**Hand-over after the customer visit: walking music dog**

The customer makes housings and small drives for appliance firms. They want a finished toy of their own to fill their lines between orders: a battery puppy for small children that walks, shakes its head, plays a tune and flashes lights seen from the front and both sides. Volume is 200,000 a year. It is a cheap product, and cost decides wherever safety doesn't.

They build at bench stations, so they want to run and test the works before the skin is closed. Anything bought in should be a standard part.

**Size and look**
- A big-headed, glossy, two-colour puppy, within 160 mm long, 110 mm wide and 160 mm high.
- No more than 85 mm across the legs, so that a small hand can grasp it over the back.
- No more than 260 g with cells.

**Use**
- Dry indoor floors, hard and smooth. It should walk at 50 mm/s or more.
- 4.5 V from ordinary retail cells, 1.8 W in play, and 1.5 hours of play from a set.
- Children will hold the legs and the head while it runs. That must not break it or burn out the drive.

**Safety**
- Toy tests to EN 71-1: a 90 N pull on the legs, ears, nose and tail, a 110 N press on the head and back, and a 0.34 N m twist of the head.
- The customer adds 67 N on a front paw, sideways and forward, and 50 N outward on the cell cover.
- The cells may be reached only with a tool, and the cover's fastener must stay with the cover.

Processes and suppliers are open. They will tool up for whatever suits the volume.

**Design reasoning**

**What the walk asks of the drive**

I size the drive for the full 260 g, or 2.6 N. One front paw pushes with perhaps half of that, 1.3 N, and the same crank lifts the front of the toy. With the linkage below, the paw moves 10.7 mm per radian of crank at mid push, so pushing takes 1.3 × 10.7 = 14 mN m. Lifting the whole weight on a 3 mm throw takes 2.6 × 3 = 8 mN m. The crank therefore needs about 22 mN m.

The handling loads are far larger than the walking loads. They set the screws, the flanges and the neck.

**Front legs that lift, rear legs that rock**

If all four legs only swung on fixed pivots, each paw would drag forward as hard as it pushed back. The front legs therefore ride on crank pins of 3 mm throw. A fork above each pin slides on a fixed post 14 mm over the crankshaft. The leg swings about 12° each way and its shoulder rises and falls 6 mm, so the paw goes back low and comes forward high. The stroke is 2 × (3 + 43.8 × sin 12°) = 24 mm.

The rear legs can stay simple. A 66.3 mm rod from each crank pin rocks an 11 mm arm by asin(3/11) = 16° each way. The arm points up from the hip, so diagonal legs move together. The cranks stand half a turn apart, and a flat on the shaft prevents any other setting.

**A motor that lies along the body**

A 130-size motor is cheap and standard. Set across the body it is 36.5 mm long over its shaft, and the two rods are only 25 mm apart. It therefore lies lengthwise, and a crown gear turns the drive through the right angle.

Four stages, 10:28, 10:36, 10:33 and 10:36, give 119.75:1. From 10,500 rpm that is 88 rpm at the crank. With 0.6 mN m at the motor and 62% efficiency assumed, the crank gets 0.6 × 119.75 × 0.62 = 45 mN m, twice the need. A worm would save stages, but at an efficiency of about 35% it would leave 25 mN m, which is hardly any margin.

The gears are module 0.5. Acetal and nylon alternate along the train, so that unlike plastics run together, greased. The first two wheels turn on 2 mm steel pins.

**When a child holds on**

A stalled motor would load the teeth with several times the running torque and then overheat. A fuse alone protects the windings but not the teeth. The third wheel is therefore loose on its spindle, and a spring presses its six grooves onto six ribs of the pinion beside it. It should rattle over at about 60 mN m at the crank, above the 45 that the motor gives in play. A front paw held at mid push then feels about 60 / 10.7 = 5.6 N.

The motor then gives 60 / (119.75 × 0.62) = 0.8 mN m, so its pinion can sit on a plain 2 mm shaft. The 1.94 mm hole grips 6.6 mm of it at about 40 MPa when new. Should creep leave only 5 MPa, a friction of 0.1 still holds 0.1 × 5 × π × 2 × 6.6 × 1 = 21 mN m. A knurled shaft would have to be ordered specially.

**Shaking the head from the same shaft**

A second motor in the head would spend power and money, and its leads would cross a moving neck. Instead, an eccentric of 1.15 mm throw rocks a lever whose pivot is 10.9 mm away, by 6° each way. Its jaws, 28.2 mm above the pivot, move a pin 6.5 mm off the neck axis by 3 mm each way, which turns the head 27° each way.

The twist test is hardest at the end of the swing, where the pin's lever is 6.5 × cos 27° = 5.8 mm. The jaws then take 340 / 5.8 = 59 N and the eccentric 59 × 28.2 / 10.9 = 153 N. That is why the lever has a closed ring and not an open fork.

The neck spindle turns in the collar's 2.2 mm deck, between 25 mm flanges in an 18.2 mm hole.

**Three cells between the legs**

The leg recesses leave 36.2 mm inside the body. Three AA cells need 43.5 mm before any wall, which would push the legs out to about 89 mm, over the limit, and add some 35 g. Three AAA cells need 31.5 mm and fit. They lie low and, like the motor, behind the shoulders, because the head stands over the front paws.

The door hooks into the belly with a tab. Its M2 screw has a waisted shank held by a washer, so it stays in the door, and it threads into a brass insert.

**Sound, light and leads**

A 32 ohm speaker draws 4.5 / 32 = 0.14 A. An 8 ohm one would draw 0.56 A and overload the 0.5 A slide switch by itself. Three 3 mm LEDs light a chest dome and two flank windows. Six plugged pairs of leads meet at the board, and one more wire joins the cells to the switch. No lead crosses a moving joint.

**Skins and works at 200,000 a year**

This volume pays for a mould for every plastic piece, and moulding gives colour, gloss, bosses and seats in one shot.
- **Shells, legs and ears:** ABS, with walls of 1.2 to 1.5 mm in the main. Body and tail part on the dog's middle plane and the head behind its face, so the halves trap neck, dome, tail and ears without extra fasteners.
- **Dome and windows:** clear polystyrene from polished cavities.
- **Gears and linkage:** acetal or nylon. Gates stay off thrust faces, where a mark would use up the 0.2 mm of end play.
- **Crankshaft and clutch spindle:** cold-headed from wire, with no turning.
- **Cell contacts:** stamped brass, nickel-plated.
- **Springs:** coiled wire.

Switch, speaker, LEDs, plugs, pins, motor and most screws are catalogue parts.

**Built as a unit, then dressed**

Gears, motor, neck lever, board, rods and leg carriers all mount on one split gear case. Flange-head screws keep the linkage on, so the unit can be turned over and run on the bench. It then goes into the left body half with tray, speaker, head, dome and tail. Two long pins on the case guide the right half on before the leg stubs reach their holes, and four screws close it.

The legs follow, each on a square stub with one screw, and then the cells and the door. A 90 N pull on about 4.4 mm of full thread is 90 / (π × 2.3 × 4.4) = 2.8 MPa. Only the cells need service.

**Check against the brief**

- **Envelope:** met, at about 145 × 95 × 145 mm against 160 × 110 × 160 mm. Walking adds about 3 mm of height.
- **Look:** met, with a yellow skin, orange ears and legs, and a black nose.
- **Across the legs:** met, about 77 mm against 85 mm.
- **Mass:** to be tested. I estimate 180 g, but the mouldings could bring it to about 230 g.
- **Speed:** to be tested. Two 24 mm strokes a turn at 88 rpm give about 70 mm/s without slip.
- **Power, 1.8 W at 4.5 V:** missed on a note, which takes 4.5 × 0.47 = 2.1 W. The limit allows 0.4 A, and play between notes uses all of it. Motor, speaker and LEDs together must draw at least 0.07 A less, and the draw must then be measured.
- **Play time:** to be tested. 1.5 h at 0.4 A is 0.6 Ah, which is close for an AAA cell at that current. If a set falls short, the current must come down further, as larger cells don't fit.
- **Held legs or head:** to be tested. The slip torque depends on grease and spring.
- **Pulls on legs and tail, presses, twist, paw and cover loads:** to be tested.
- **Pulls on nose and ears:** missed. A pull on the nose acts some 34 mm above the deck, so a flange edge takes about 90 × 34 / 25 = 122 N. I expect local yielding from 70 to 100 N, though not separation. A pull on an ear acts some 42 mm above the deck and loads an edge more, with about 90 × 42 / 25 = 151 N. Flanges and deck must be thickened until an edge carries that without yielding; by how much has to be worked out, and it may raise the head a little.
- **Lights to front and sides, cells behind a tool, captive fastener, bench test:** met.
- **Standard bought parts:** missed in part. The waisted door screw and the linkage screws with their 8 mm flange may have to be ordered specially. Under the leg recesses a 1.9 mm pan head would leave no room for a washer, so will the customer accept the door and linkage screws as special parts?
- **Volume:** not shown. Moulding suits 200,000 a year, but cavities, cycle times and bench stations have to be worked out.
- **Cost:** not costed. Moulds, bought parts and bench time have to be priced before release.

Three weak spots remain, and I accept only the last. The gap round each front shoulder opens and closes as the leg orbits. Its flared wall sheds a fingertip, but nothing guards it, so safety for small fingers is missed. Each front leg needs a skirt that covers the gap at every crank angle and leaves no room for a fingertip under its edge; its reach has to be worked out, and it may use some of the 8 mm left across the legs. The model below has neither this skirt nor the stronger neck, and can't be released without both. The gaps round the rear legs change too as they rock, and must be worked out at every angle and closed to fingertips. The motor's starting current of 1.4 A passes the switch's 0.5 A rating, and the plugs' 1 A, for some milliseconds. That stays open: the board must start the motor gently enough to keep within both, or switch and plugs must be exchanged for stronger ones. Nothing is sealed, so this is a toy for dry floors only.

design.py (build123d, millimetres) builds the pieces and their assembly, and ends with product, the parts list, where each made piece names the folder of its shop programs. Its other words: bodies: what moves as one, the first standing still; joins: how the copies of a body hold; joints: a tree, each at 0 in the pose drawn; holds_by: the pair that keeps a setting, or hand, or load; flexible: thin and springy; stops: copies that meet at the end of a range; loops: pins that close a linkage; couples: gears, screws, belts and cables; cables: drawn only; order: each copy with the way it comes from, and how far; show: about six seconds of the product at work; along: threaded on before the wire is fixed; yearly: how many are made in a year; spec: the ratings, loads, sizes and flows of such a product; turn: leaves its place by turning; drives: what moves each axis; balances: it walks, flies, swims or balances. Part 1 of 3:

FILE: design.py
"""Walking music dog. One motor turns a crankshaft that lifts and swings the front legs, rocks the rear legs and shakes the head.

x is the dog's left, y runs toward its tail. Pieces that are seen from the side are drawn on Plane.XY
with their X toward the tail, their Y up and their Z to the dog's left, which is also the way their moulds open.
"""

import functools
import math

from build123d import *


# Mouldings and screws
WALL = 1.5
DECK, HEAD_FLOOR = 2.2, 3.1  # the walls that carry the neck
DRAFT, PILOT_DRAFT = 1, 0.6  # degrees
LIP_INSET, LIP_HEIGHT, LIP_PLAY = 0.8, 1.0, 0.1  # tongue and rebate at the seams
SCREW_D, SCREW_LENGTH, HEAD_SCREW_LENGTH, SCREW_HEAD = 2.3, 8, 16, 4.4
LINK_SCREW_LENGTH, LINK_FLANGE, LINK_HEAD = 5, (8, 0.6), 1.8  # flange-head screws that keep the linkage on the gear case
PILOT_D, CLEAR_D, BOSS_D, TUNNEL_BORE, TUNNEL_D = 1.85, 2.5, 5, 4.8, 7
SPIGOT_D, SPIGOT_LENGTH, SEAT_DEPTH = 3.8, 1, 2.5
WEB, LEAD_IN = 1, 0.5  # a rib behind a show face; the chamfer at the mouth of a seat

# Axes, as (y, z)
CRANK_AXIS = Vector(-25, 46)
HIP_AXIS = Vector(40.5, 45)
NECK_ORIGIN, NECK_LEAN = Vector(-25.5, 70), 10
THROW, GUIDE_RISE, ROCKER_ARM, NECK_ARM = 3, 14, 11, 6.5
CRANK_POSE = 18  # the left pin, in degrees from rearward to up

# The sculpted skins are smooth surfaces that follow these rows as a spline follows its control points.
# Body: y, half width, belly, back, height of the widest line, fullness above and below it
BODY = [
    (-46, 0, 56, 56, 56, 0.06, 0.03),
    (-46, 9, 42, 64.5, 56, 0.06, 0.03),
    (-40.5, 17.5, 32.5, 67, 55.5, 0.15, 0.05),
    (-30.5, 23, 25.5, 67.5, 54.5, 0.2, 0.1),
    (-17, 26, 23.5, 70, 53, 0.15, 0.2),
    (1, 27.5, 26.5, 73, 51.5, 0.1, 0.3),
    (20, 28, 26.5, 82, 52.5, 0.08, 0.3),
    (41, 27.5, 27, 85, 55.5, 0.08, 0.17),
    (57, 23, 32.5, 79.5, 56.5, 0.08, 0.08),
    (65.5, 12, 45.5, 68.5, 56.5, 0, 0),
    (65.5, 0, 56.5, 56.5, 56.5, 0, 0),
]
# Head, along the neck axis: height, half width, face, back, fullness of the face, snout, share of the cheek line's wave
HEAD = [
    (1.2, 0, 0, 0, 0, 0, 0),
    (1.7, 16.5, 19, 17, 0, 0, 0),
    (2.8, 26, 31, 28, 0.12, 0, 0),
    (11.5, 33.5, 43, 35, 0.25, 0, 0.3),
    (20, 40, 45.5, 37, 0.36, 1, 0.7),
    (29, 41.5, 42.5, 38, 0.38, 2.5, 1),
    (37, 39.7, 41.5, 38, 0.38, 3, 1),
    (38, 39.5, 37.5, 38, 0.26, 0.5, 1),
    (39, 39.3, 37.3, 37.9, 0.23, 0, 1),
    (44.5, 38, 36.8, 37.5, 0.21, 0, 1),
    (54, 35, 32, 35.5, 0.18, 0, 0.5),
    (67.5, 29.5, 23.5, 28.5, 0.11, 0, 0),
    (75, 12, 11, 13.5, 0, 0, 0),
    (75, 0, 0, 0, 0, 0, 0),
]
CHEEK_WAVE = [(3,), (3,), (-3,), (-2.5,), (0,), (-4,), (-5,), (-5,)]  # from the bridge of the nose round to the ear
SNOUT_WIDTH, SKULL_FULLNESS, HEAD_SECTIONS = 15, 0.06, 40
# Ear: height, front, rear, its middle sunk in the head, crest
EAR = [
    (19, -2, -2, 38, 38),
    (19, -10.5, 6, 38, 45.3),
    (25, -16, 11.5, 38.3, 48),
    (41, -14.5, 11.5, 35, 47.2),
    (54.5, -10, 9.5, 31.2, 41.5),
    (66.8, -2, 7, 24.5, 35.3),
    (66.8, 2.5, 2.5, 24.5, 24.5),
]
# Legs, from the screw hole: height, front, rear, inner side, outer side, fullness, taper toward the heel
FRONT_LEG = [
    (-44.5, -21.3, 10.5, 11, 37.3, 0.15, 0.1),
    (-40, -21.8, 12.5, 10.5, 39, 0.15, 0.1),
    (-34, -20.5, 10.5, 11.5, 38, 0.15, 0.1),
    (-32, -14.5, 9, 15.5, 36, 0.15, 0.05),
    (-31, -8, 8, 17, 34, 0.1, 0),
    (-26, -7, 7.5, 16, 33.5, 0.1, 0),
    (-18, -6.5, 8, 15, 34, 0.1, 0),
    (-10.5, -12, 12, 14, 37.5, 0.1, 0),
    (-1, -14.5, 15, 13, 39, 0.1, 0),
    (8, -11, 12.5, 13.5, 35.5, 0.1, 0),
    (11, -3.5, 6.5, 18, 28.5, 0.1, 0),
    (11, 1.5, 1.5, 24, 24, 0.1, 0),
]
REAR_LEG = [
    (-43, -25.5, 12.5, 13.5, 37.5, 0.15, 0.1),
    (-37.5, -26.5, 13.5, 12.5, 39, 0.15, 0.1),
    (-31, -25, 11, 13, 38, 0.15, 0.1),
    (-28, -18, 7.5, 15.5, 36.5, 0.15, 0.05),
    (-27.5, -9.5, 7, 17, 35, 0.1, 0),
    (-24, -8.5, 7, 16, 35, 0.1, 0),
    (-19.5, -9.5, 8.5, 15, 35.5, 0.1, 0),
    (-10, -14.2, 15, 13.5, 37.5, 0.1, 0),
    (3, -16.8, 19, 12.5, 39, 0.1, 0),
    (15, -12.3, 15.3, 13.5, 36.5, 0.1, 0),
    (19.2, -4.5, 7, 18, 30, 0.1, 0),
    (19.2, 1, 1, 24, 24, 0.1, 0),
]
LEG_PARTING, LEG_INNER, LEG_WALL, ANKLE_ROW = 24, 20.4, 1.2, 4
# rows, lowest line of the rocker sole (y, z), its radius, where the leg's hole opens
LEGS = {"front": (FRONT_LEG, (0, -43.8), 170, 37.6), "rear": (REAR_LEG, (-2, -42.2), 110, 38.1)}
TOE_PITCH, TOE_MIDDLE, TOE_DEPTH, TOE_WIDTH = 8.5, 24.7, 1.1, 1.3
LEG_HOLE_D = 7.5
LEG_SEAT, LEG_BOSS_D = 29.9, 11  # under the screw's head, and round the stub's square
LEG_RIBS = [(-20, 20), (-11, 20)]  # from the boss, across and up the leg
# Tail, from the back: height, front, rear, half width
TAIL = [
    (-3.5, -5.5, 5.5, 5.5),
    (1, -5.5, 5.5, 5.5),
    (5, -5.5, 7, 5.5),
    (8, -4.5, 7.8, 5.4),
    (8.5, -9.5, 7.8, 5.6),
    (11.5, -12, 7.5, 6.1),
    (17, -11, 4.5, 6),
    (20.5, -7.5, 0, 3),
    (20.5, -3.5, -3.5, 0),
]
TAIL_ROOT, TAIL_LEAN, TAIL_WALL = Vector(54, 78), -25, 1.3
TAIL_FLANGE, TAIL_FLANGE_LEVELS = 13.4, (-3.9, -2.2)
TAIL_PEGS, PEG_D = [(-5, 14), (0.8, 3)], 1.8
# Nose: forward of the head's seam, half width, bottom, top
NOSE = [(43.6, 5.4, -4, 3.8), (45.5, 5.5, -4, 3.9), (47.4, 4.7, -3.3, 3.4), (48.7, 2.4, -1.4, 2), (48.7, 0, 0.3, 0.3)]
NOSE_HEIGHT = 32.7
NOSE_PAD, NOSE_PEG_D, NOSE_RIVET = 42, 2.6, (4.4, 0.9)

# Body
COLLAR_R, COLLAR_HEIGHT, COLLAR_FOOT_R = 24.6, 6.6, 23.4
RECESS_FLOOR, RECESS_WALL = 20.1, 2  # a leg's rim bears outside this floor and its carrier or rocker inside, when a paw is pulled sideways
SHOULDER_CENTRE, SHOULDER_RIM_R, SHOULDER_RIM_RISE = Vector(-20.5, 45.3), 23.5, 0.13
# The shoulder's recess, at its floor and at its mouth. The floor just clears the leg's orbit, and the wall flares so that it sheds a fingertip.
SHOULDER_FLOOR = [(-20.5, 60.6), (-29.5, 60.1), (-37.5, 55.6), (-42.6, 48), (-42, 37), (-35, 26), (-22, 19), (-10.5, 21), (-7.5, 30), (-7.2, 39.5), (-7, 47), (-9.4, 53.8), (-13.8, 58.4)]
SHOULDER_MOUTH = [(-20.5, 63.9), (-30.5, 62.8), (-39.2, 57), (-44.5, 48.5), (-43.5, 36.5), (-36, 25), (-22, 17), (-8, 19), (-3.5, 29.5), (-1.9, 38.8), (-2.4, 47), (-4.9, 54.6), (-11.3, 61.3)]
MOUTH_LEVEL = 28
HAUNCH_RECESS = [(42, 65.5), (34, 64.5), (28, 60), (24.3, 53), (23.2, 44), (23, 32), (25, 20), (45, 14), (63, 24), (63, 44), (58.5, 57), (51, 63.3)]
WINDOW = [(12, 60.3), (4, 60), (0.5, 58.8), (-0.4, 55.7), (1.9, 52), (3, 47.7), (1.9, 42.4), (0.2, 38.8), (2, 37), (10, 36.6), (17, 37), (20.2, 38.6), (20.3, 42.4), (19.3, 48), (20.5, 52.3), (23.3, 55.5), (24.4, 58.4), (21, 60.2)]
WINDOW_CENTRE, WINDOW_CREST, WINDOW_R, WINDOW_AXIS, WINDOW_THICK = Vector(11, 48.6), 27.9, 47, 50.5, 1.3
WINDOW_RIBS, WINDOW_RIB_PITCH, WINDOW_RIB_D = 4, 4.4, 1.4
WINDOW_GATE = Vector(23.9, 58)  # a flat on the upper rear corner, on which the gate's mark stands clear of the seat
LEDGE_WIDTH, LEDGE_THICK = 0.9, 1.2  # under the window's edge
BAR_ENDS, BAR_HEIGHT, BAR_LEVELS = (-3, 24), 9.4, (24, 25.4)
LED_D, LED_HEIGHT, LED_PITCH, LED_LEADS = 3, 5.16, 2.54, 4  # T-1 lamp
LED_SOCKET_D, LED_TUBE_D, WINDOW_LED, GLUE_PLAY = 5.2, 5.6, 22.3, 0.08
LED_FLANGE = (3.8, 1)
DOME_CENTRE, DOME_R, DOME_WALL, DOME_FACETS, DOME_RINGS = Vector(-43.8, 50.8), 8.4, 1.3, 16, 5
DOME_FLANGE_D, DOME_FLANGE_LEVELS, DOME_FLAT, DOME_LED = 19.4, (-4, -2.8), 8.9, -1.5
BODY_SCREWS = [(-35.7, 35.4), (41, 73.5), (11, 72), (52.8, 36.6)]  # the first two also hold the gear case
BODY_PILOTS = (13.4, 18.5, 16.3, 12)  # cored down to the wall
SEAM_PINS, SEAM_TUBES, SEAM_PIN_D, SEAM_PIN_LENGTH = [(-26, 31.6), (48.8, 70)], (14.6, 19), 2.5, 12  # on the gear case: they lead the right half on before anything meets its seats
LUG_THICK, LUG_WIDTH = 1.5, 6.4
SPEAKER_AT, SPEAKER_D, SPEAKER_RIM = Vector(53, 54.8), 27, 2.2
SPEAKER_MAGNET, SPEAKER_PADS = (15, 2.8), Vector(4, 10.5)
GRILLE_SLOTS, GRILLE_PITCH, GRILLE_SLOT = 5, 3.2, (1.3, 14)

# Head
EAR_SCREW, EAR_SEAT, EAR_TAB, EAR_TAB_THICK, EAR_GAP = Vector(30.5, 41), -2.3, 11, 1.6, 0.25
CHIN_SCREW, CHIN_JOINT = Vector(0, 13), 20
EAR_BOSS_D, HEAD_GRIP, HEAD_PILOTS = 4.6, 7, (26, 26, 39.6)  # the screws grip with their last 7 mm; the pilots run on to the wall
JOURNAL_D, NECK_SQUARE, NECK_FLANGE_D, NECK_PIN_D = 18, 14, 25, 4
NECK_LEVELS = (-6.9, -4.1, -2.5, 0.1, 1.4, 4.85, 6.9)  # pin, lever disc, journal, thrust flange, square, top flange

# Gear train, greased, with levels measured from the middle of the dog toward its left
MODULE, PRESSURE, SHIFT, TOPPING, BACKLASH = 0.5, 20, 0.3, 0.14, 0.08
PINION_TEETH, CROWN_TEETH, SECOND_TEETH, CLUTCH_TEETH, OUTPUT_TEETH = 10, 28, 36, 33, 36
CLUTCH_BEARING, SECOND_BEARING, CROWN_BEARING = 30, 20, 8  # direction of each axis from the one before
PIN_D, PIN_LENGTH, PIN_RUN, PIN_PRESS = 2, 20, 2.1, 1.94  # ISO 2338 pin, its running hole, and the hole that is pressed onto a shaft
HUB_D = 4
CROWN_LEVELS, CROWN_RING = (-1, 2.15, 3.3, 4.6, 7.8), (6.9, 7.9)  # hub, tips, roots, back, pinion's end
CROWN_FLAT = 7.6  # on the rim, from the axis: the gate's mark lies sunk there and passes the second gear's hub
SECOND_LEVELS = (-1.3, 2.4, 5.6, 7.8)  # pinion, hub, wheel
CLUTCH_LEVELS = (-6.4, -2.7, -1.2, 0.9, 4.5, 5.2)  # pinion, ratchet disc, wheel, spring, collar
SPINDLE_BARREL_D, SPINDLE_COLLAR_D, SPINDLE_CHAMFER = 3, 4.6, 0.3
OUTPUT_LEVELS, OUTPUT_HUB_D = (-6.1, -3.3, 2.5), 5  # wheel, hub
RATCHET_D, RATCHET_RIBS, RATCHET_HEIGHT = 9, 6, 0.8
CLUTCH_SPRING = {"wire": 0.35, "outer": 4.4, "active_coils": 4, "free_length": 8.5, "fitted_length": round(CLUTCH_LEVELS[4] - CLUTCH_LEVELS[3], 2)}
SHAFT_D, SHAFT_FLAT, SHAFT_LENGTH, SHAFT_CHAMFER, SHAFT_GRIP = 3.5, 1.15, 24.6, 0.35, 0.06  # the flat is measured from the axis
MOTOR_D, MOTOR_FLATS, MOTOR_LENGTH, MOTOR_SETBACK = 20, 15, 25, 12.5  # 130-size can
MOTOR_NOSE, MOTOR_TAIL, MOTOR_SHAFT, MOTOR_TAG, MOTOR_TAG_LENGTH = (6, 1.6), (10, 2), 9.5, 7, 4
MOTOR_PINION_LEVELS = (2.4, MOTOR_SHAFT)  # pressed on until it is flush with the shaft
MOTOR_RPM, MOTOR_TORQUE, TRAIN_EFFICIENCY, CLUTCH_SLIP = 10500, 0.0006, 0.62, 0.06  # torques in N m, the clutch's at the crank

# Gear case and linkage
CASE_INNER, CASE_WALL, CASE_ROOF = 9.3, 1.3, -7.3
CASE_ROOMS, CASE_TOWER = (9.8, 9.1, 9.9, 8.7), (-10.5, 17)  # radius round each gear; ends of the roof
CASE_OUTER = CASE_INNER + CASE_WALL
CRANK_LEVELS = (6.1, 10.75, 13.1, 19.8)  # hub, disc, pin
CRANK_HUB_D, CRANK_PIN_D, CRANK_CORE_D, RUN = 7, 6, 2.2, 0.2
CAM_D, CAM_THROW, CAM_LEVELS = 8, 1.15, (2.6, 6)
YOKE_DROP, YOKE_THROAT = 34, 28.2  # its pivot, down the neck axis; the waist of its jaws, above the pivot
YOKE_LEVELS, YOKE_HUB_LEVELS, YOKE_JAW_TOP = (3, 6), (0.1, 7.7), 8
YOKE_HUB_D, YOKE_RING, YOKE_ARM, YOKE_JAWS, YOKE_NOTCH = 4.4, 2.8, 7.5, (9.2, 5.7), 16
POST_D, POST_TOP, POST_GUSSET = 5, 16.2, 6.8
ROD_LEVEL, ROD_WIDTH, ROD_THICK, ROD_EYE_THICK, ROD_EYE_WALL, ROD_NECK = 14, 6, 3, 1.6, 1.9, 11.5
ROD_ARCH, ROD_RISE, ROD_BEND = (10, 29, 43, 58), 5.6, 20  # it arches over the tube of the flank's lamp
CARRIER_LEVELS, FORK_LEVELS, CARRIER_R, CARRIER_PRONG = (14.95, 17.95), (13.4, 16.05), 8, 4
STUB_D, HIP_STUB_D, STUB_SQUARE, STUB_LEVELS = 9.4, 8.6, 6.5, (22.5, 28.4)
PEG_PIN_D, PEG_END, WING_R, WING_SECTOR = 4, 11.5, 9.4, (2, 30)  # of the rocker
KEEPER_REACH, KEEPER_BEARING = 12.1, 162  # from the hip to the screw whose flange keeps the rocker on
AXLE_D, AXLE_LENGTH = 3, 40  # ISO 2338 pin
CLIP_AT, CLIP_GAP, CLIP_HEIGHT = Vector(39.5, 64.3), 1.7, 2.2  # holds the leads clear of the rocker
POWER_WIRE, SIGNAL_WIRE = 0.8, 0.6  # 28 and 32 AWG
CHANNEL_AT, CHANNEL_LENGTH, ROOF_HOOKS = Vector(19.5, 57.5), 12, (-7.5, 11)  # the lamps' leads pass behind the rods and under the neck

# Sound board, with Molex PicoBlade plugs at 1.25 mm pitch
BOARD_AT, BOARD_SIZE, BOARD_WINGS, BOARD_CORNER = Vector(26.3, 69.6), (17.6, 21, 1), (26.6, 5.2), 0.5  # the wings' span and rear edge
BOARD_JAW, BOARD_LEDGE = 3.3, 13  # of the gear case: over and under a wing
PLUG_PITCH, SOCKET_HOLE_D, SOCKET_SIZE, SOCKET_DEPTH, SOCKET_REACH = 1.25, 0.5, (4.25, 3.2, 4.2), 2.4, 4.45
PLUG_NOSE, PLUG_STANDS, PLUG_GRIP = (3.1, 2.1), 1.5, 0.04
TOP_SOCKETS = {"cells": (-5.5, 8.1), "speaker": (0, 8.1), "motor": (5.5, 8.1)}
SIDE_SOCKETS = {"dome": (-1, -6.1), "left": (1, -0.8), "right": (-1, -0.8)}  # side, place along the board

# Cell tray for three IEC R03 (AAA) cells
TRAY_AT, TRAY_SIZE, TRAY_WALL, TRAY_RIM = Vector(12.25, 29.3), (34.4, 51.5, 11.7), 1.2, 0.5
CELL_D, CELL_LENGTH, CELL_BUTTON, CELL_PITCH, CELL_LEVEL = 10.3, 44.3, (3.7, 1.2), 10.6, 5.3
TRAY_TAIL, TRAY_FLANGE_LEVELS, TRAY_FLANGES, TRAY_FLANGE_REACH = (23, 8.5), (2.8, 4.6), (30, 10), 2.3
TRAY_CLIPS, TRAY_LEAD = (-15, 10), -12.1  # where the minus lead lies on the roof
DOOR_SIZE, DOOR_THICK, DOOR_TAB, DOOR_RIB, DOOR_LIP = (33.2, 50.3), 1.8, (16, 4.6), (1.2, 2.6), (1.2, 1.8)
DOOR_SCREW, DOOR_CUP_D, DOOR_CUP_LEVELS = Vector(-5.5, 29.6), 6.6, (-0.1, 1.4, 2.1)  # screw's seat, washer's seat, top
CAPTIVE_D, CAPTIVE_LENGTH, CAPTIVE_THREAD, CAPTIVE_WAIST, CAPTIVE_HEAD = 2, 10, 3.5, 1.4, (4, 1.6)  # M2, with an ISO 7045 head
WASHER_D, WASHER_BORE, WASHER_THICK, WASHER_GRIP = 4.5, 1.5, 0.5, 0.08
INSERT_D, INSERT_LENGTH, INSERT_TOP = 3, 3, 9.6  # M2
SWITCH_AT, SWITCH_SIZE, SWITCH_TRAVEL = Vector(5.8, 30, 1), (8.6, 4.4, 4), 2
SWITCH_KNOB, SWITCH_SLIDER, SWITCH_PITCH, SWITCH_PINS = (1.5, 4), 5, 2.5, 2.5
CONTACT_THICK, CONTACT_SIZE, CONTACT_CORNER, CONTACT_BUMP, CONTACT_TAG = 0.38, (8.4, 8.4), 0.5, (1.6, 0.6), (1.7, 2, 5.2)
TAG_RADIUS, SLOT_PLAY = 0.4, 0.12
CONTACT_BACK = TRAY_SIZE[1] / 2 - TRAY_WALL - 0.1
CELL_SPRING = {"wire": 0.35, "outer": 3.6, "active_coils": 4, "free_length": 6.5, "fitted_length": round(2 * (CONTACT_BACK - CONTACT_THICK) - CONTACT_BUMP[1] - CELL_LENGTH, 2)}


def polar(length, degrees):
    return Vector(length, 0).rotate(Axis.Z, degrees)


def heading(vector):
    return math.degrees(math.atan2(vector.Y, vector.X))


def on_neck(along, up):
    """A point of the side view, from its place along the collar and up the neck axis."""
    return NECK_ORIGIN + Vector(along, up).rotate(Axis.Z, NECK_LEAN)


def off_neck(point):
    return (point - NECK_ORIGIN).rotate(Axis.Z, -NECK_LEAN)


def centres(teeth):
    return MODULE * (teeth + PINION_TEETH) / 2


CLUTCH_AXIS = CRANK_AXIS + polar(centres(OUTPUT_TEETH), CLUTCH_BEARING)
SECOND_AXIS = CLUTCH_AXIS + polar(centres(CLUTCH_TEETH), SECOND_BEARING)
CROWN_AXIS = SECOND_AXIS + polar(centres(SECOND_TEETH), CROWN_BEARING)
MOTOR_FACE = CROWN_AXIS + Vector(MOTOR_SETBACK, 0)
RATIO = CROWN_TEETH * SECOND_TEETH * CLUTCH_TEETH * OUTPUT_TEETH / PINION_TEETH**4
RATED = round(MOTOR_TORQUE * RATIO * TRAIN_EFFICIENCY, 3)  # N m at the crank
GUIDE_POST = CRANK_AXIS + Vector(0, GUIDE_RISE)
KEEPER_POST = HIP_AXIS + polar(KEEPER_REACH, KEEPER_BEARING)
YOKE_PIVOT = on_neck(0, -YOKE_DROP)
CASE_SCREWS = [on_neck(CASE_TOWER[0] - 0.2, CASE_ROOF - TUNNEL_D / 2 - 1), Vector(3.3, 45.2)]
ROD_LENGTH = round((HIP_AXIS + Vector(0, ROCKER_ARM) - CRANK_AXIS).length, 1)
TRAY_FRONT, TRAY_REAR = TRAY_AT.X - TRAY_SIZE[1] / 2, TRAY_AT.X + TRAY_SIZE[1] / 2
FLOOR_INSIDE = RECESS_FLOOR - RECESS_WALL
LEG_HOLES = [(CRANK_AXIS, STUB_D + 2 * THROW + 0.8), (HIP_AXIS, HIP_STUB_D + 0.4)]
SIDE_PINS = BOARD_WINGS[0] / 2 - SOCKET_REACH
NECK_SIDE = Location(NECK_ORIGIN, (0, 0, NECK_LEAN))
TAIL_SIDE = Location(TAIL_ROOT, (0, 0, TAIL_LEAN))
TAPER = math.tan(math.radians(DRAFT))


# ---------------------------------------------------------------- features that many pieces share


def post(at, d, tip, root, mode=Mode.ADD, draft=DRAFT):
    """A round post or cored hole along Z, d across at its tip and growing toward its root."""
    with Locations(Plane((*tuple(at)[:2], tip), z_dir=(0, 0, root - tip))):
        length, upright = abs(root - tip), (Align.CENTER, Align.CENTER, Align.MIN)
        if draft:
            Cone(d / 2, d / 2 + length * math.tan(math.radians(draft)), length, align=upright, mode=mode)
        else:
            Cylinder(d / 2, length, align=upright, mode=mode)


def bore(at, d, mouth, end, lead=0.0):
    """A hole of one size along Z, with a lead-in chamfer at its mouth."""
    post(at, d, mouth, end, Mode.SUBTRACT, draft=0)
    if lead:
        post(at, d, mouth + math.copysign(lead, end - mouth), mouth, Mode.SUBTRACT, draft=45)


def pilot(at, mouth, end):
    """The hole for a tapping screw. It tapers, and has its size half way down the thread."""
    taper = 2 * math.tan(math.radians(PILOT_DRAFT))
    post(at, PILOT_D - taper * (abs(end - mouth) - 3), end, mouth, Mode.SUBTRACT, draft=PILOT_DRAFT)
    post(at, PILOT_D, mouth + math.copysign(0.25, end - mouth), mouth, Mode.SUBTRACT, draft=45)


def pin(at, d, tip, root, lead=0.3, draft=0):
    """A pin along Z, with a chamfered tip."""
    neck = tip + math.copysign(lead, root - tip)
    post(at, d, neck, root, draft=draft)
    post(at, d - 2 * lead, tip, neck, draft=45)


def rib(xs, ys, tip, root, mode=Mode.ADD, draft=DRAFT, at=Location()):
    """A rib or pocket along Z that spans xs and ys at its tip and grows toward its root."""
    grow = 2 * abs(root - tip) * math.tan(math.radians(draft))
    middle, size = (sum(xs) / 2, sum(ys) / 2), (abs(xs[1] - xs[0]), abs(ys[1] - ys[0]))
    ends = [Pos(*middle, z) * Wire.make_rect(size[0] + more, size[1] + more) for z, more in ((tip, 0), (root, grow))]
    add(at * (Solid.make_loft(ends, ruled=True) if draft else Solid.extrude(Face(ends[0]), (0, 0, root - tip))), mode=mode)


def block(xs, ys, zs, mode=Mode.ADD, at=Location()):
    rib(xs, ys, *zs, mode=mode, draft=0, at=at)


def around(middle, size):
    return middle - size / 2, middle + size / 2


def turned(profile, mode=Mode.ADD, at=Location()):
    """A profile of (radius, height) turned about the Y axis of at."""
    add(at * Solid.revolve(Face(Wire.make_polygon(profile)), 360, Axis.Y).rotate(Axis.Y, 90), mode=mode)


def outline(points, grow=0.0, z=0.0):
    """A smooth closed line through anticlockwise points, moved outward by grow."""
    points = [Vector(*point, z) for point in points]
    ways = [(after - before).normalized() for before, after in zip(points[-1:] + points, points[1:] + points[:1])]
    return Wire([Edge.make_spline([p + Vector(way.Y, -way.X) * grow for p, way in zip(points, ways)], periodic=True)])


def outlined(points, grow, floor, top, mode=Mode.ADD):
    """An outline raised from floor to top, opening by its draft."""
    add(Solid.make_loft([outline(points, grow, floor), outline(points, grow + TAPER * (top - floor), top)], ruled=True), mode=mode)


# ---------------------------------------------------------------- sculpted skins


def blend(rows, share):
    """The row at share (0 to 1) of the cubic spline that has rows as its control points."""
    spans = len(rows) - 3
    knots, at = [0, 0, 0, *range(spans + 1), spans, spans, spans], min(max(share, 0), 1) * spans
    first = min(int(at), spans - 1)
    near = list(rows[first : first + 4])
    for level in (1, 2, 3):
        for k in range(3, level - 1, -1):
            part = (at - knots[first + k]) / (knots[first + k + 4 - level] - knots[first + k])
            near[k] = [a + (b - a) * part for a, b in zip(near[k - 1], near[k])]
    return near[3]


def oval(turn, fullness):
    """A point of the unit oval: an ellipse at fullness 0, nearly square at 0.5."""
    cos, sin = math.cos(turn), math.sin(turn)
    return cos * (1 + fullness * sin * sin), sin * (1 + fullness * cos * cos)


def stretch(unit, low, middle, high):
    return middle + unit * (high - middle if unit > 0 else middle - low)


def ease(share):
    share = min(max(share, 0), 1)
    return share * share * (3 - 2 * share)


def steps(start, end, count):
    return [start + (end - start) * k / count for k in range(count + 1)]


def pole_to_pole(start, count):
    """Shares for the sections of a closed skin, which crowd toward its ends."""
    return [start, start + 0.004, start + 0.01, start + 0.018, *steps(start + 0.03, 0.966, count), 0.978, 0.986, 0.992, 0.996]


def sunk(form, share, turn, depth):
    """The point of a form, moved inward by depth."""
    if not depth:
        return form(share, turn)
    along = form(min(share + 1e-3, 1), turn) - form(max(share - 1e-3, 0), turn)
    across = form(share, turn + 1e-2) - form(share, turn - 1e-2)
    return form(share, turn) - across.cross(along).normalized() * depth


def levelled(ring):
    middle = sum(ring, Vector()) / len(ring)
    normal = sum(((a - middle).cross(b - middle) for a, b in zip(ring, ring[1:] + ring[:1])), Vector()).normalized()
    return [point - normal * (point - middle).dot(normal) for point in ring]


def skin(form, shares, turns):
    """A solid lofted through closed sections of a form."""
    rings = [[form(share, turn) for turn in turns[:-1]] for share in shares]
    rings[0], rings[-1] = levelled(rings[0]), levelled(rings[-1])
    return Solid.make_loft([Wire([Edge.make_spline(ring, periodic=True, parameters=turns)]) for ring in rings])


def seam(form, turns, depth):
    """The face that a form, sunk by depth, has in its seam plane."""
    shares = steps(0.01, 0.99, 60)
    points = [sunk(form, share, turns[0], depth) for share in shares] + [sunk(form, share, turns[1], depth) for share in shares[::-1]]
    return Face(Wire([Edge.make_spline([(point.X, point.Y) for point in points], periodic=True)]))


def trunk_form(share, turn):
    y, half, belly, back, widest, above, below = blend(BODY, share)
    up, out = oval(turn, above if math.cos(turn) > 0 else below)
    return Vector(y, stretch(up, belly, widest, back), half * out)


def body_form(depth, share, turn):
    """The trunk, sunk by depth, with a raised rim round the left shoulder, highest at the chest and running out toward the flank."""
    point = trunk_form(share, turn)
    rim = ease((SHOULDER_RIM_R - 0.7 * depth - (Vector(point.X, point.Y) - SHOULDER_CENTRE).length) / 3.5)
    rise = SHOULDER_RIM_RISE * max(-4 - point.X, 0) * ease((point.Y - 25) / 16) * ease((point.Z - depth) / 14)
    return sunk(trunk_form, share, turn, depth) + Vector(0, 0, rim * rise)


def head_form(rows, share, turn):
    """X to the dog's left, Y up the neck, Z forward; turn 0 is the middle of the face."""
    height, half, face, back, fullness, snout, wave = blend(rows, share)
    ahead, left = oval(turn, fullness if math.cos(turn) > 0 else SKULL_FULLNESS)
    face += snout * math.exp(-((half * left / SNOUT_WIDTH) ** 2))
    height += wave * blend(CHEEK_WAVE, math.acos(math.cos(turn)) / (math.pi / 2))[0]
    return Vector(half * left, height, stretch(ahead, -back, 0, face))


def leg_form(rows, share, turn):
    height, front, rear, inner, outer, fullness, taper = blend(rows, share)
    out, back = oval(turn, fullness)
    return Vector(stretch(back, front, (front + rear) / 2, rear), height, stretch(out * (1 - taper * back), inner, LEG_PARTING, outer))


def toed_form(rows, share, turn):
    """A leg with two grooves between its toes, which run out on top of the paw."""
    plain = functools.partial(leg_form, rows)
    groove = sum(math.exp(-(((plain(share, turn).Z - z) / TOE_WIDTH) ** 2)) for z in around(TOE_MIDDLE, TOE_PITCH))
    point = sunk(plain, share, turn, TOE_DEPTH * groove * ease((0.26 - share) / 0.11) * (math.sin(turn) < 0))
    return Vector(point.X, rows[0][0], point.Z) if share == 0 else point


def ear_form(rows, share, turn):
    height, front, rear, base, crest = blend(rows, share)
    out, back = oval(turn, 0.1)
    return Vector(stretch(back, front, (front + rear) / 2, rear), height, base + (crest - base) * out)


def tail_form(rows, share, turn):
    height, front, rear, half = blend(rows, share)
    return Vector((front + rear) / 2 + (rear - front) / 2 * math.sin(turn), height, half * math.cos(turn))


def nose_form(rows, share, turn):
    ahead, half, bottom, top = blend(rows, share)
    left, up = oval(turn, 0.2 if math.sin(turn) > 0 else -0.08)
    return Vector(half * left, stretch(up, bottom, bottom + 0.63 * (top - bottom), top), ahead)


@functools.cache
def body_skin(depth=0.0):
    """Only the left side is used, and only that is drawn closely."""
    shares, count = (pole_to_pole(0.004, 44), 32) if depth else (steps(0.004, 0.45, 36)[:-1] + steps(0.45, 0.996, 22), 48)
    start, end = -0.1 * math.pi, 1.1 * math.pi
    turns = steps(-math.pi / 2, start, 3)[:-1] + steps(start, end, count) + steps(end, 1.5 * math.pi, 3)[1:]
    return skin(functools.partial(body_form, depth), shares, turns)


@functools.cache
def head_skin(wall=0.0):
    slopes = [90, 90, 62, 32, 10, 0, -45, -45, -30, -8, -22, -48, -90, -90]
    walls = [wall * thick / WALL for thick in (HEAD_FLOOR, HEAD_FLOOR, DECK)] + [wall] * (len(slopes) - 3)
    insets = [polar(walls[k] / math.cos(math.radians(slope * (k in (6, 7)))), slope) for k, slope in enumerate(slopes)]
    rows = [(z + by.Y, half - by.X, face - by.X, back - by.X, *shape) for (z, half, face, back, *shape), by in zip(HEAD, insets)]
    return skin(functools.partial(head_form, rows), pole_to_pole(0.004, HEAD_SECTIONS), steps(-math.pi, math.pi, 48))


@functools.cache
def leg_skin(which):
    toes = steps(-2.3, -0.85, 20)
    turns = steps(-math.pi, toes[0], 5)[:-1] + toes + steps(toes[-1], math.pi, 20)[1:]
    return skin(functools.partial(toed_form, LEGS[which][0]), steps(0, 0.995, 40), turns)


def leg_hollow(which, wall):
    """The room in shin and shoulder, open toward the dog's middle."""
    rows = LEGS[which][0][ANKLE_ROW:]
    rim = wall + 0.6
    floor, top, middle = rows[0][0] + 0.6, rows[-1][0] - wall - 0.4, (rows[-1][1] + rows[-1][2]) / 2
    shrunk = [(floor, rows[1][1] + rim, rows[1][2] - rim, 0, rows[1][4] - wall, 0.1, 0)]
    shrunk += [(z - rim * (z > 4) * 0.6, front + rim, rear - rim, 0, outer - wall, 0.1, 0) for z, front, rear, _, outer, *_ in rows[1:-2]]
    shrunk += [(top, rows[-2][1] + rim / 2, rows[-2][2] - rim / 2, 0, rows[-2][4] - wall / 2, 0.1, 0), (top, middle, middle, 0, LEG_PARTING, 0.1, 0)]
    sections = []
    for share in steps(0, 0.98, 20):
        arc = [leg_form(shrunk, share, turn) for turn in steps(-math.pi / 2, math.pi / 2, 12)]
        mouth = [end + Vector(way * 0.2, 0, -10) for end, way in ((arc[-1], 1), (arc[0], -1))]
        opened = [Vector(p.X, p.Y + (LEG_PARTING - p.Z) * 0.03 * (2 * (p.Y - floor) / (top - floor) - 1), p.Z) for p in arc + mouth]
        corners = [*opened[-3:], opened[0]]
        sections.append(Wire([Edge.make_spline(opened[:-2], parameters=list(range(13))), *map(Edge.make_line, corners, corners[1:])]))
    return Solid.make_loft(sections)


def paw_hollow(which, wall):
    """The room in the paw, open underneath."""
    rows = LEGS[which][0]
    sole, front, rear, inner, outer, *shape = rows[0]
    roof, middle = rows[3][0] - wall, (front + rear) / 2
    levels = [(sole - 1, wall - 0.4), (sole + 4, wall - 0.1), (roof - 1.8, wall + 0.2), (roof, wall + 5)]
    shrunk = [(z, front + by + 0.6 * TOE_DEPTH, rear - by, inner + by, outer - 0.6 * by, *shape) for z, by in levels] + [(roof, middle, middle, LEG_PARTING, LEG_PARTING, *shape)]
    return skin(functools.partial(leg_form, shrunk), steps(0, 0.9, 14), steps(-math.pi, math.pi, 24))


def ear_skin(wall=0.0):
    ends = [wall, wall, wall / 2, 0, 0, -wall, -wall]
    rows = [(z + end, front + wall * (front < rear), rear - wall * (front < rear), base, crest - wall * (front < rear)) for (z, front, rear, base, crest), end in zip(EAR, ends)]
    return skin(functools.partial(ear_form, rows), steps(0.01, 0.99, 20), steps(-math.pi, math.pi, 24))


def under_ear(lift):
    """The head in an ear's own axes. Behind the seam it runs on nearly straight, so that the back of the head slides under the ear."""
    def form(share, turn):
        point = head_form(HEAD, share, turn)
        return Vector(-point.Z * (1 if point.Z > 0 else 4), point.Y, point.X + lift)

    return skin(form, pole_to_pole(0.004, HEAD_SECTIONS), steps(-math.pi, math.pi, 48))


def tail_skin(wall=0.0):
    ends = [-wall, 0, 0, wall, wall, wall / 2, -wall / 2, -wall, -wall]
    rows = [(z + end, front + wall * (half > 0), rear - wall * (half > 0), max(half - wall, 0)) for (z, front, rear, half), end in zip(TAIL, ends)]
    return skin(functools.partial(tail_form, rows), steps(0, 0.99, 30), steps(-math.pi, math.pi, 20))


def nose_skin(wall=0.0):
    rows = [(z - wall * (1 if k != 1 else 0.7), max(half - wall, 0), bottom + wall * (half > 0), top - wall * (half > 0)) for k, (z, half, bottom, top) in enumerate(NOSE)]
    return skin(functools.partial(nose_form, rows), steps(0, 0.98, 12), steps(-math.pi / 2, 1.5 * math.pi, 24))


# ---------------------------------------------------------------- body


def collar_profile(depth):
    """Half the collar, as (radius, height): a deck, a band that leans in, and a skirt that sinks into the chest."""
    deck = depth * DECK / WALL
    return [(0, 0.1 - deck), (COLLAR_R - 1.6 - depth / 2, -0.1 - deck), (COLLAR_R - depth, -2 - deck / 2), (COLLAR_FOOT_R - depth, -COLLAR_HEIGHT + depth / 2), (COLLAR_FOOT_R - 1.8 - depth, -COLLAR_HEIGHT - 0.7 + depth / 3), (14 - depth, -14), (0, -14)]


def collar(depth):
    """The collar of the left half, tipped by the draft that its deck needs."""
    with BuildSketch() as section:
        Polygon(*collar_profile(depth)[::-1], align=None)
        if not depth:
            fillet(section.vertices().sort_by(Axis.X)[-3:].sort_by(Axis.Y)[1:], 2.2)
            fillet(section.vertices().filter_by_position(Axis.Y, -COLLAR_HEIGHT - 0.1, -COLLAR_HEIGHT + 0.1), 0.6)
    return NECK_SIDE * Rot(DRAFT, 0, 0) * Solid.revolve(section.sketch.face(), 360, Axis.Y).rotate(Axis.Y, 90)


@functools.cache
def body_solid(depth):
    """The body with its collar and the left legs' recesses, sunk by depth."""
    floor = FLOOR_INSIDE if depth else RECESS_FLOOR
    with BuildPart() as recesses:
        add(Solid.make_loft([outline(SHOULDER_FLOOR, 0.5 * depth, floor), outline(SHOULDER_MOUTH, 1.15 * depth, MOUTH_LEVEL)], ruled=True))
        outlined(HAUNCH_RECESS, depth, floor, 35)
    with BuildPart() as body:
        add(body_skin(depth))
        add(collar(depth))
        add(recesses.part, mode=Mode.SUBTRACT)
    return body.part


def body_seam(depth):
    profile = collar_profile(depth)[:-1]
    with BuildSketch() as face:
        add(seam(trunk_form, (0, math.pi), depth))
        with Locations(NECK_SIDE):
            Polygon(*[(-r, z) for r, z in profile[1:]], *profile[::-1], align=None)
    return face.sketch


def tray_levels(levels, play=0.0):
    return TRAY_AT.Y + levels[0] - play, TRAY_AT.Y + levels[1] + play


def body_ribs(side):
    """What stands in the room of a body half."""
    tail_end, jaw_top = TRAY_REAR + TRAY_TAIL[1], tray_levels(TRAY_FLANGE_LEVELS)[1] + 2.2
    dome_back, tail_floor = DOME_CENTRE.X - DOME_FLANGE_LEVELS[0], TAIL_FLANGE_LEVELS[0]
    with BuildPart() as ribs:
        # seat of the chest dome: a plate behind its flange, fins ahead of it, and a shelf under its flat
        rib((dome_back + 0.15, dome_back + WEB), around(DOME_CENTRE.Y, DOME_FLANGE_D + 2.6), -3, 22, draft=PILOT_DRAFT)
        for rise, tip in ((-DOME_FLAT - WEB / 2, -3), (-DOME_R / 2, 3), (DOME_R / 2, 3)):
            rib((DOME_CENTRE.X - 3, dome_back + 0.5), around(DOME_CENTRE.Y + rise, WEB), tip, 22, draft=PILOT_DRAFT)
        # ledge for the door's tab, and jaws for the tray's flanges
        for top, tip in ((TRAY_AT.Y - DOOR_THICK + 0.5, -3), (jaw_top, CASE_OUTER + 0.6)):
            rib((TRAY_FRONT - 2.1, TRAY_FRONT - TRAY_RIM - 0.2), (18, top), tip, 20, draft=PILOT_DRAFT)
        rib((tail_end + 0.3, tail_end + 1.5), (18, jaw_top), -3, 20, draft=PILOT_DRAFT)
        if side > 0:
            over_switch = TRAY_AT.Y + SWITCH_AT.Z + SWITCH_SIZE[2] + 0.25
            rib((TRAY_AT.X + SWITCH_AT.Y + 1, tail_end + 1), (over_switch, over_switch + WEB), 1, 20, draft=PILOT_DRAFT)
        # three ribs for the speaker's rim
        for z, tip in speaker_ribs():
            rib((SPEAKER_AT.X - 2, SPEAKER_AT.X + SPEAKER_RIM + 2), around(z, WEB), tip, 24, draft=PILOT_DRAFT)
        # seat of the tail: a floor, two end walls and a fin that bears on its flange
        rib(around(0, TAIL_FLANGE + 2 * WEB), (tail_floor - WEB, tail_floor - 0.1), -3, 20, draft=PILOT_DRAFT, at=TAIL_SIDE)
        for x, tip in ((-(TAIL_FLANGE + WEB) / 2, -3), (-TAIL_FLANGE / 4, 3), ((TAIL_FLANGE + WEB) / 2, -3)):
            rib(around(x, WEB + 0.1), (tail_floor - 0.5, 4), tip, 20, draft=PILOT_DRAFT, at=TAIL_SIDE)
        # frame and bar behind the window
        add(over_window(1.1, LEDGE_THICK))
        with BuildPart():
            outlined(WINDOW, WALL, 21, 32)
            block(BAR_ENDS, around(WINDOW_CENTRE.Y, BAR_HEIGHT), (BAR_LEVELS[0], 30), Mode.INTERSECT)
        for k, at in enumerate(BODY_SCREWS):
            if side > 0:
                post(at, BOSS_D, LUG_THICK * (k < 2), 26, draft=PILOT_DRAFT)
            else:
                post(at, TUNNEL_D, 0, 26)
        for at in SEAM_PINS if side < 0 else []:
            post(at, SEAM_PIN_D + 2 * WEB + 0.3, 0.3, 26, draft=PILOT_DRAFT)
        # the web that ties the middle boss to the back, and the stop that keeps the board in its jaws
        back = Vector(BODY_SCREWS[2])
        rib(around(back.X, WEB), (back.Y, back.Y + TUNNEL_D), 0, 26, draft=PILOT_DRAFT)
        if side > 0:
            rib((back.X, BOARD_AT.X - BOARD_SIZE[1] / 2 - 0.3), (BOARD_AT.Y + 0.3, BOARD_AT.Y + 0.3 + WEB), 2, 26, draft=PILOT_DRAFT)
    return ribs.part


def speaker_ribs():
    """The height of each, and the level of its edge."""
    return [(SPEAKER_AT.Y - 9.5, 7.5), (SPEAKER_AT.Y, 11.5), (SPEAKER_AT.Y + 9.5, 7.5)]


def mouthed(xs, ys, floor, mouth, at=Location()):
    """A slot that runs from its floor across the seam, with a lead-in at the level of its mouth."""
    rib(xs, ys, floor, -3, draft=PILOT_DRAFT, at=at)
    rib(xs, ys, mouth + 2 * LEAD_IN, mouth - 0.2, draft=30, at=at)


@functools.cache
def body_openings():
    """The openings and slots that start at the seam."""
    tail_end, journal = TRAY_REAR + TRAY_TAIL[1], (JOURNAL_D + RUN) / 2
    with BuildPart() as cuts:
        # bearing of the neck spindle, chamfered on both faces of the deck
        turned([(0, -4), (journal + 0.9, -4), (journal + 0.9, -DECK - 0.4), (journal, LEAD_IN - DECK), (journal, 0.1 - LEAD_IN), (journal + 0.9, 0.5), (0, 0.5)], at=NECK_SIDE)
        # seat of the tail
        turned([(0, -3.5), (TAIL[0][3] + 0.2, -3.5), (TAIL[0][3] + 0.3, 3), (0, 3)], at=TAIL_SIDE)
        mouthed(around(0, TAIL_FLANGE + 0.12), (TAIL_FLANGE_LEVELS[0] - 0.07, TAIL_FLANGE_LEVELS[1] + 0.05), TAIL_FLANGE / 2 - 0.6, -0.2, TAIL_SIDE)
        # groove for the dome's flange, with a flat that keys it
        back, front = DOME_FLANGE_LEVELS[0] - 0.05, DOME_FLANGE_LEVELS[1] + 0.05
        flange, inner, outer = DOME_FLANGE_D / 2 + 0.1, DOME_R - 1, DOME_R + 0.1
        groove = [(0, -7), (inner, -7), (inner, back - LEAD_IN), (inner + 2 * LEAD_IN, back), (flange, back), (flange, front), (outer + 0.3, front), (outer, front + 0.3), (outer, 5), (0, 5)]
        with BuildPart():
            turned(groove, at=Location(DOME_CENTRE, (0, 0, 90)))
            block((-DOME_FLAT - 0.05, -DOME_FLANGE_D), (back - 1, front + 1), (-10, 10), Mode.SUBTRACT, Location(DOME_CENTRE, (0, 0, 90)))
        # opening for the cell tray, slots for its flanges and the door's tab
        rim = TRAY_RIM + 0.18
        rib((TRAY_FRONT - rim, TRAY_REAR + rim), (15, TRAY_AT.Y + TRAY_SIZE[2] + 0.3), TRAY_SIZE[0] / 2 + rim, -3, draft=PILOT_DRAFT)
        rib((TRAY_REAR - 1, tail_end + 0.18), (15, tray_levels(TRAY_FLANGE_LEVELS)[1] + 0.2), TRAY_TAIL[0] / 2 + 0.2, -3, draft=PILOT_DRAFT)
        rib((TRAY_FRONT - rim, tail_end + 0.18), (15, TRAY_AT.Y + 2), 2 * LEAD_IN, -LIP_HEIGHT - 0.1, draft=20)
        for end, way, width, mouth in zip((TRAY_FRONT, tail_end), (-1, 1), TRAY_FLANGES, (CASE_OUTER + 0.6, -0.2)):
            mouthed((end - way, end + way * (TRAY_FLANGE_REACH + 0.2)), tray_levels(TRAY_FLANGE_LEVELS, 0.05), width / 2 + 0.1, mouth)
        rib((TRAY_FRONT + 1, TRAY_FRONT - DOOR_TAB[1]), tray_levels((-DOOR_THICK, 1.5), 0.05), DOOR_TAB[0] / 2 + 0.4, -3, draft=PILOT_DRAFT)
        # sound slots and the notches for the speaker's rim
        for k in range(GRILLE_SLOTS):
            rib((60, 70), around(BODY[-1][4] + (k - (GRILLE_SLOTS - 1) / 2) * GRILLE_PITCH, GRILLE_SLOT[0]), GRILLE_SLOT[1] / 2, -3)
        with Locations(Plane((SPEAKER_AT.X + SPEAKER_RIM / 2, SPEAKER_AT.Y, 0), x_dir=(0, 0, -1), z_dir=(1, 0, 0))):
            Cylinder(SPEAKER_D / 2 + 0.05, SPEAKER_RIM + 0.1)
        for z, tip in speaker_ribs():
            rib((SPEAKER_AT.X, SPEAKER_AT.X + SPEAKER_RIM), around(z, 2), tip + 2 * LEAD_IN, tip - 0.2, draft=30)
    return cuts.part


def flank(radius):
    """The barrel that a window follows."""
    return Solid.make_cylinder(radius, 40, Plane((-8, WINDOW_AXIS, WINDOW_CREST - WINDOW_R), x_dir=(0, 0, -1), z_dir=(1, 0, 0)))


def over_window(grow, depth):
    """The window's outline, moved outward by grow, from depth under its inner face to outside the body."""
    with BuildPart() as room:
        outlined(WINDOW, grow, 21, 32)
        add(flank(WINDOW_R - WINDOW_THICK - depth), mode=Mode.SUBTRACT)
    return room.part


def window_opening():
    """The seat of a window, the hole inside its ledge, and the socket in the bar that is left across it."""
    with BuildPart() as opening:
        add(over_window(0.05, GLUE_PLAY / 2))
        extrude(Face(outline(WINDOW, -LEDGE_WIDTH, 21)), amount=10, dir=(0, 0, 1))
        block(BAR_ENDS, around(WINDOW_CENTRE.Y, BAR_HEIGHT), (20, BAR_LEVELS[1]), Mode.SUBTRACT)
        post(WINDOW_CENTRE, LED_SOCKET_D + GLUE_PLAY, BAR_LEVELS[0] - 1, BAR_LEVELS[1], draft=0)
        post(WINDOW_CENTRE, LED_SOCKET_D + GLUE_PLAY, BAR_LEVELS[1] - 0.3, BAR_LEVELS[1], draft=45)
    return opening.part


def body_half(side):
    """The left half has the tongue and the screw bosses, the right half the rebate and the screws' heads."""
    with BuildPart() as room:
        add(body_solid(WALL))
        add(body_ribs(side), mode=Mode.SUBTRACT)
    with BuildPart() as parting:
        block((-70, 90), (0, 110), (-35, 0))
        if side > 0:
            extrude(body_seam(LIP_INSET), amount=LIP_HEIGHT, dir=(0, 0, -1), mode=Mode.SUBTRACT)
            extrude(body_seam(WALL + 0.6), amount=LIP_HEIGHT, dir=(0, 0, -1))
        else:
            extrude(body_seam(LIP_INSET - LIP_PLAY), amount=LIP_HEIGHT + LIP_PLAY, dir=(0, 0, 1))
            extrude(body_seam(WALL + 0.7), amount=LIP_HEIGHT + LIP_PLAY, dir=(0, 0, 1), mode=Mode.SUBTRACT)
    with BuildPart() as holes:
        add(window_opening())
        for at, d in LEG_HOLES:
            post(at, d, FLOOR_INSIDE, RECESS_FLOOR + 0.5, draft=0)
            post(at, d, FLOOR_INSIDE + LEAD_IN, FLOOR_INSIDE, draft=45)
        for at, end in zip(SEAM_PINS, SEAM_TUBES) if side < 0 else []:
            post(at, SEAM_PIN_D + 0.1, end, 0, draft=PILOT_DRAFT)
            post(at, SEAM_PIN_D, 0.3 + 1.6 * LEAD_IN, 0, draft=45)
    with BuildPart() as half:
        add(body_solid(0))
        add(room.part, mode=Mode.SUBTRACT)
        add(parting.part, mode=Mode.SUBTRACT)
        add(body_openings(), mode=Mode.SUBTRACT)
        add(holes.part, mode=Mode.SUBTRACT)
        for k, at in enumerate(BODY_SCREWS):
            if side > 0:
                pin(at, SPIGOT_D, -SPIGOT_LENGTH, LUG_THICK * (k < 2))
                pilot(at, -SPIGOT_LENGTH, BODY_PILOTS[k])
            else:
                screw_seat(at, 0, 30)
        if side < 0:
            mirror(about=Plane.XY, mode=Mode.REPLACE)
    return half.part


def screw_seat(at, face, mouth):
    """Recess for the other piece's spigot, clearance hole, and the tunnel that the screw goes down."""
    way = math.copysign(1, mouth - face)
    bore(at, SPIGOT_D + 0.1, face, face + way * (SPIGOT_LENGTH + 0.1), lead=0.3)
    bore(at, CLEAR_D, face, face + way * SEAT_DEPTH)
    post(at, TUNNEL_BORE, face + way * SEAT_DEPTH, mouth, Mode.SUBTRACT)


def make_body_left():
    return body_half(1)


def make_body_right():
    return body_half(-1)

def make_window_left():
    with BuildPart() as lens:
        add(flank(WINDOW_R))
        for k in range(WINDOW_RIBS):
            with Locations(Plane((WINDOW_CENTRE.X + (k - (WINDOW_RIBS - 1) / 2) * WINDOW_RIB_PITCH, WINDOW_AXIS, WINDOW_CREST - WINDOW_R), x_dir=(0, 0, -1), z_dir=(1, 0, 0))):
                Torus(WINDOW_R - 0.1, WINDOW_RIB_D / 2)
        add(flank(WINDOW_R - WINDOW_THICK), mode=Mode.SUBTRACT)
        extrude(Face(outline(WINDOW, -0.03, 20)), amount=12, dir=(0, 0, 1), mode=Mode.INTERSECT)
        block((WINDOW_GATE.X, WINDOW_GATE.X + 1), around(WINDOW_GATE.Y, 6), (20, 32), Mode.SUBTRACT)
        post(WINDOW_CENTRE, LED_SOCKET_D + 1.4, BAR_LEVELS[1], WINDOW_CREST - 0.8)
        pin(WINDOW_CENTRE, LED_SOCKET_D, WINDOW_LED + 0.3, BAR_LEVELS[1], lead=0.2)
        bore(WINDOW_CENTRE, LED_D + 0.4, WINDOW_LED + 0.3, WINDOW_CREST - WINDOW_THICK + 0.1, lead=0.3)
    return lens.part


def mirrored(shape):
    with BuildPart() as other:
        mirror(shape, about=Plane.XY)
    return other.part


def make_window_right():
    return mirrored(make_window_left())


def make_dome():
    """Z points out of the chest. Rings of facets, each turned half a facet against the one before."""
    corners = [Vector(0, 0, DOME_R)]
    for ring in range(DOME_RINGS):
        rise = math.radians(90 * ring / (DOME_RINGS + 0.3))
        count = DOME_FACETS if ring < DOME_RINGS - 1 else DOME_FACETS // 2
        corners += [polar(DOME_R * math.cos(rise) - 0.05, 360 * (k + ring / 2) / count) + Vector(0, 0, DOME_R * math.sin(rise)) for k in range(count)]
    corners += [polar(DOME_R, 360 * k / DOME_FACETS) + Vector(0, 0, DOME_FLANGE_LEVELS[1]) for k in range(DOME_FACETS)]
    with BuildPart() as room:
        Sphere(DOME_R - DOME_WALL - 0.2, arc_size1=0, align=(Align.CENTER, Align.CENTER, Align.MIN))
        post((0, 0), 2 * (DOME_R - DOME_WALL - 0.2), 0, DOME_FLANGE_LEVELS[0])
        post((0, 0), LED_SOCKET_D, DOME_LED, DOME_R, Mode.SUBTRACT)
    with BuildPart() as dome:
        ConvexPolyhedron(corners, align=None)
        post((0, 0), DOME_FLANGE_D, *DOME_FLANGE_LEVELS, draft=0)
        block((-DOME_FLAT, -DOME_FLANGE_D), around(0, DOME_FLANGE_D), DOME_FLANGE_LEVELS, Mode.SUBTRACT)
        add(room.part, mode=Mode.SUBTRACT)
        bore((0, 0), LED_D + GLUE_PLAY, DOME_LED, DOME_R - DOME_WALL - 0.5, lead=0.2)
    return dome.part


def tail_half(side):
    with BuildPart() as room:
        add(tail_skin(TAIL_WALL))
        for at in TAIL_PEGS:
            post(at, PEG_D + 1.9, 0, 8, Mode.SUBTRACT)
    with BuildPart() as half:
        add(tail_skin())
        rib(around(0, TAIL_FLANGE), TAIL_FLANGE_LEVELS, TAIL_FLANGE / 2 - 0.7, -1)
        add(room.part, mode=Mode.SUBTRACT)
        split(bisect_by=Plane.XY)
        for at in TAIL_PEGS:
            if side > 0:
                pin(at, PEG_D, -3, 0)
            else:
                bore(at, PEG_D + GLUE_PLAY, 0, 3.6, lead=0.2)
        if side < 0:
            mirror(about=Plane.XY, mode=Mode.REPLACE)
    return half.part


def make_tail_left():
    return tail_half(1)


def make_tail_right():
    return tail_half(-1)


# ---------------------------------------------------------------- head

EAR_SCREWS = [EAR_SCREW, Vector(-EAR_SCREW.X, EAR_SCREW.Y)]
HEAD_SCREWS = [*((at, EAR_SEAT) for at in EAR_SCREWS), (CHIN_SCREW, CHIN_JOINT - SEAT_DEPTH)]  # with the level of each one's seat


def head_openings():
    """The square for the neck spindle and the notches for the ears' tabs."""
    with BuildPart() as cuts:
        block(around(0, NECK_SQUARE + 0.1), (-1, NECK_LEVELS[-1]), around(0, NECK_SQUARE + 0.1), at=Rot(0, 45, 0))
        block(around(0, math.sqrt(2) * NECK_SQUARE + 0.3), (-1, NECK_LEVELS[-1]), (-LIP_HEIGHT - 0.2, 0.2))
        for way in (1, -1):
            block((way * (EAR_SCREW.X + 3), way * 44), around(EAR_SCREW.Y, EAR_TAB + 0.4), around(0, EAR_TAB_THICK + 0.4))
    return cuts.part


def head_seam(depth):
    return seam(functools.partial(head_form, HEAD), (math.pi / 2, -math.pi / 2), depth)


def nose_seat(play):
    ring = [nose_form(NOSE, 0, turn) for turn in steps(0, 2 * math.pi, 16)[:-1]]
    outlined([(point.X, point.Y + NOSE_HEIGHT) for point in ring], play, NOSE[0][0], 50, Mode.SUBTRACT)


def make_head_front():
    with BuildPart() as room:
        add(head_skin(WALL))
        for at in EAR_SCREWS:
            post(at, EAR_BOSS_D, EAR_TAB_THICK / 2, 48, Mode.SUBTRACT, draft=PILOT_DRAFT)
        post(CHIN_SCREW, BOSS_D, CHIN_JOINT, 48, Mode.SUBTRACT, draft=PILOT_DRAFT)
        post((0, NOSE_HEIGHT), 14, NOSE_PAD, 48, Mode.SUBTRACT, draft=20)
    with BuildPart() as parting:
        block((-60, 60), (-10, 90), (-50, 0))
        extrude(head_seam(LIP_INSET), amount=LIP_HEIGHT, dir=(0, 0, -1), mode=Mode.SUBTRACT)
    with BuildPart() as face:
        add(head_skin())
        add(parting.part, mode=Mode.SUBTRACT)
        add(room.part, mode=Mode.SUBTRACT)
        add(head_openings(), mode=Mode.SUBTRACT)
        nose_seat(0.12)
        bore((0, NOSE_HEIGHT), NOSE_PEG_D + 0.15, NOSE[0][0], NOSE_PAD)
        pin(CHIN_SCREW, SPIGOT_D, CHIN_JOINT - SPIGOT_LENGTH, CHIN_JOINT)
        for (at, seat), end in zip(HEAD_SCREWS, HEAD_PILOTS):
            grip = seat + HEAD_SCREW_LENGTH - HEAD_GRIP
            post(at, CLEAR_D - 0.1, grip, seat, Mode.SUBTRACT, draft=PILOT_DRAFT)
            pilot(at, grip, end)
    return face.part


def make_head_back():
    with BuildPart() as room:
        add(head_skin(WALL))
        for at in EAR_SCREWS:
            post(at, TUNNEL_D, -EAR_TAB_THICK / 2, -45, Mode.SUBTRACT)
        post(CHIN_SCREW, TUNNEL_D, CHIN_JOINT, -45, Mode.SUBTRACT)
    with BuildPart() as parting:
        block((-60, 60), (-10, 90), (0, 60))
        extrude(head_seam(LIP_INSET - LIP_PLAY), amount=LIP_HEIGHT + LIP_PLAY, dir=(0, 0, -1))
        for at, seat in HEAD_SCREWS:
            post(at, TUNNEL_D + 1, -2, seat + SEAT_DEPTH + 1, Mode.SUBTRACT)
    with BuildPart() as back:
        add(head_skin())
        add(room.part, mode=Mode.SUBTRACT)
        add(parting.part, mode=Mode.SUBTRACT)
        add(head_openings(), mode=Mode.SUBTRACT)
        screw_seat(CHIN_SCREW, CHIN_JOINT, -45)
        for at in EAR_SCREWS:
            bore(at, CLEAR_D, 0, EAR_SEAT)
            post(at, TUNNEL_BORE, EAR_SEAT, -45, Mode.SUBTRACT)
    return back.part


def make_ear_left():
    tab = around(0, EAR_TAB_THICK - 0.24), around(EAR_SCREW.Y, EAR_TAB - 0.3), EAR_SCREW.X - 3.8
    with BuildPart() as room:
        add(ear_skin(WALL))
        rib(*tab, 50, Mode.SUBTRACT)
    with BuildPart() as ear:
        add(ear_skin())
        add(under_ear(EAR_GAP), mode=Mode.SUBTRACT)
        add(room.part, mode=Mode.SUBTRACT)
        rib(*tab, 42)
        with Locations(Plane((0, EAR_SCREW.Y, EAR_SCREW.X), z_dir=(1, 0, 0))):
            Cylinder(CLEAR_D / 2, 4, mode=Mode.SUBTRACT)
    return ear.part


def make_ear_right():
    return mirrored(make_ear_left())


def nose(staked):
    """The peg's end is melted down to a rivet head inside the face."""
    with BuildPart() as part:
        add(nose_skin())
        add(nose_skin(1.3), mode=Mode.SUBTRACT)
        post((0, 0), NOSE_PEG_D, NOSE_PAD, NOSE[-1][0] - 0.8, draft=0)
        head_d, head_height = NOSE_RIVET
        if staked:
            post((0, 0), head_d, NOSE_PAD - head_height, NOSE_PAD, draft=0)
        else:
            post((0, 0), NOSE_PEG_D, NOSE_PAD - head_height * (head_d / NOSE_PEG_D) ** 2, NOSE_PAD, draft=0)
    return part.part


def make_nose():
    return nose(staked=True)
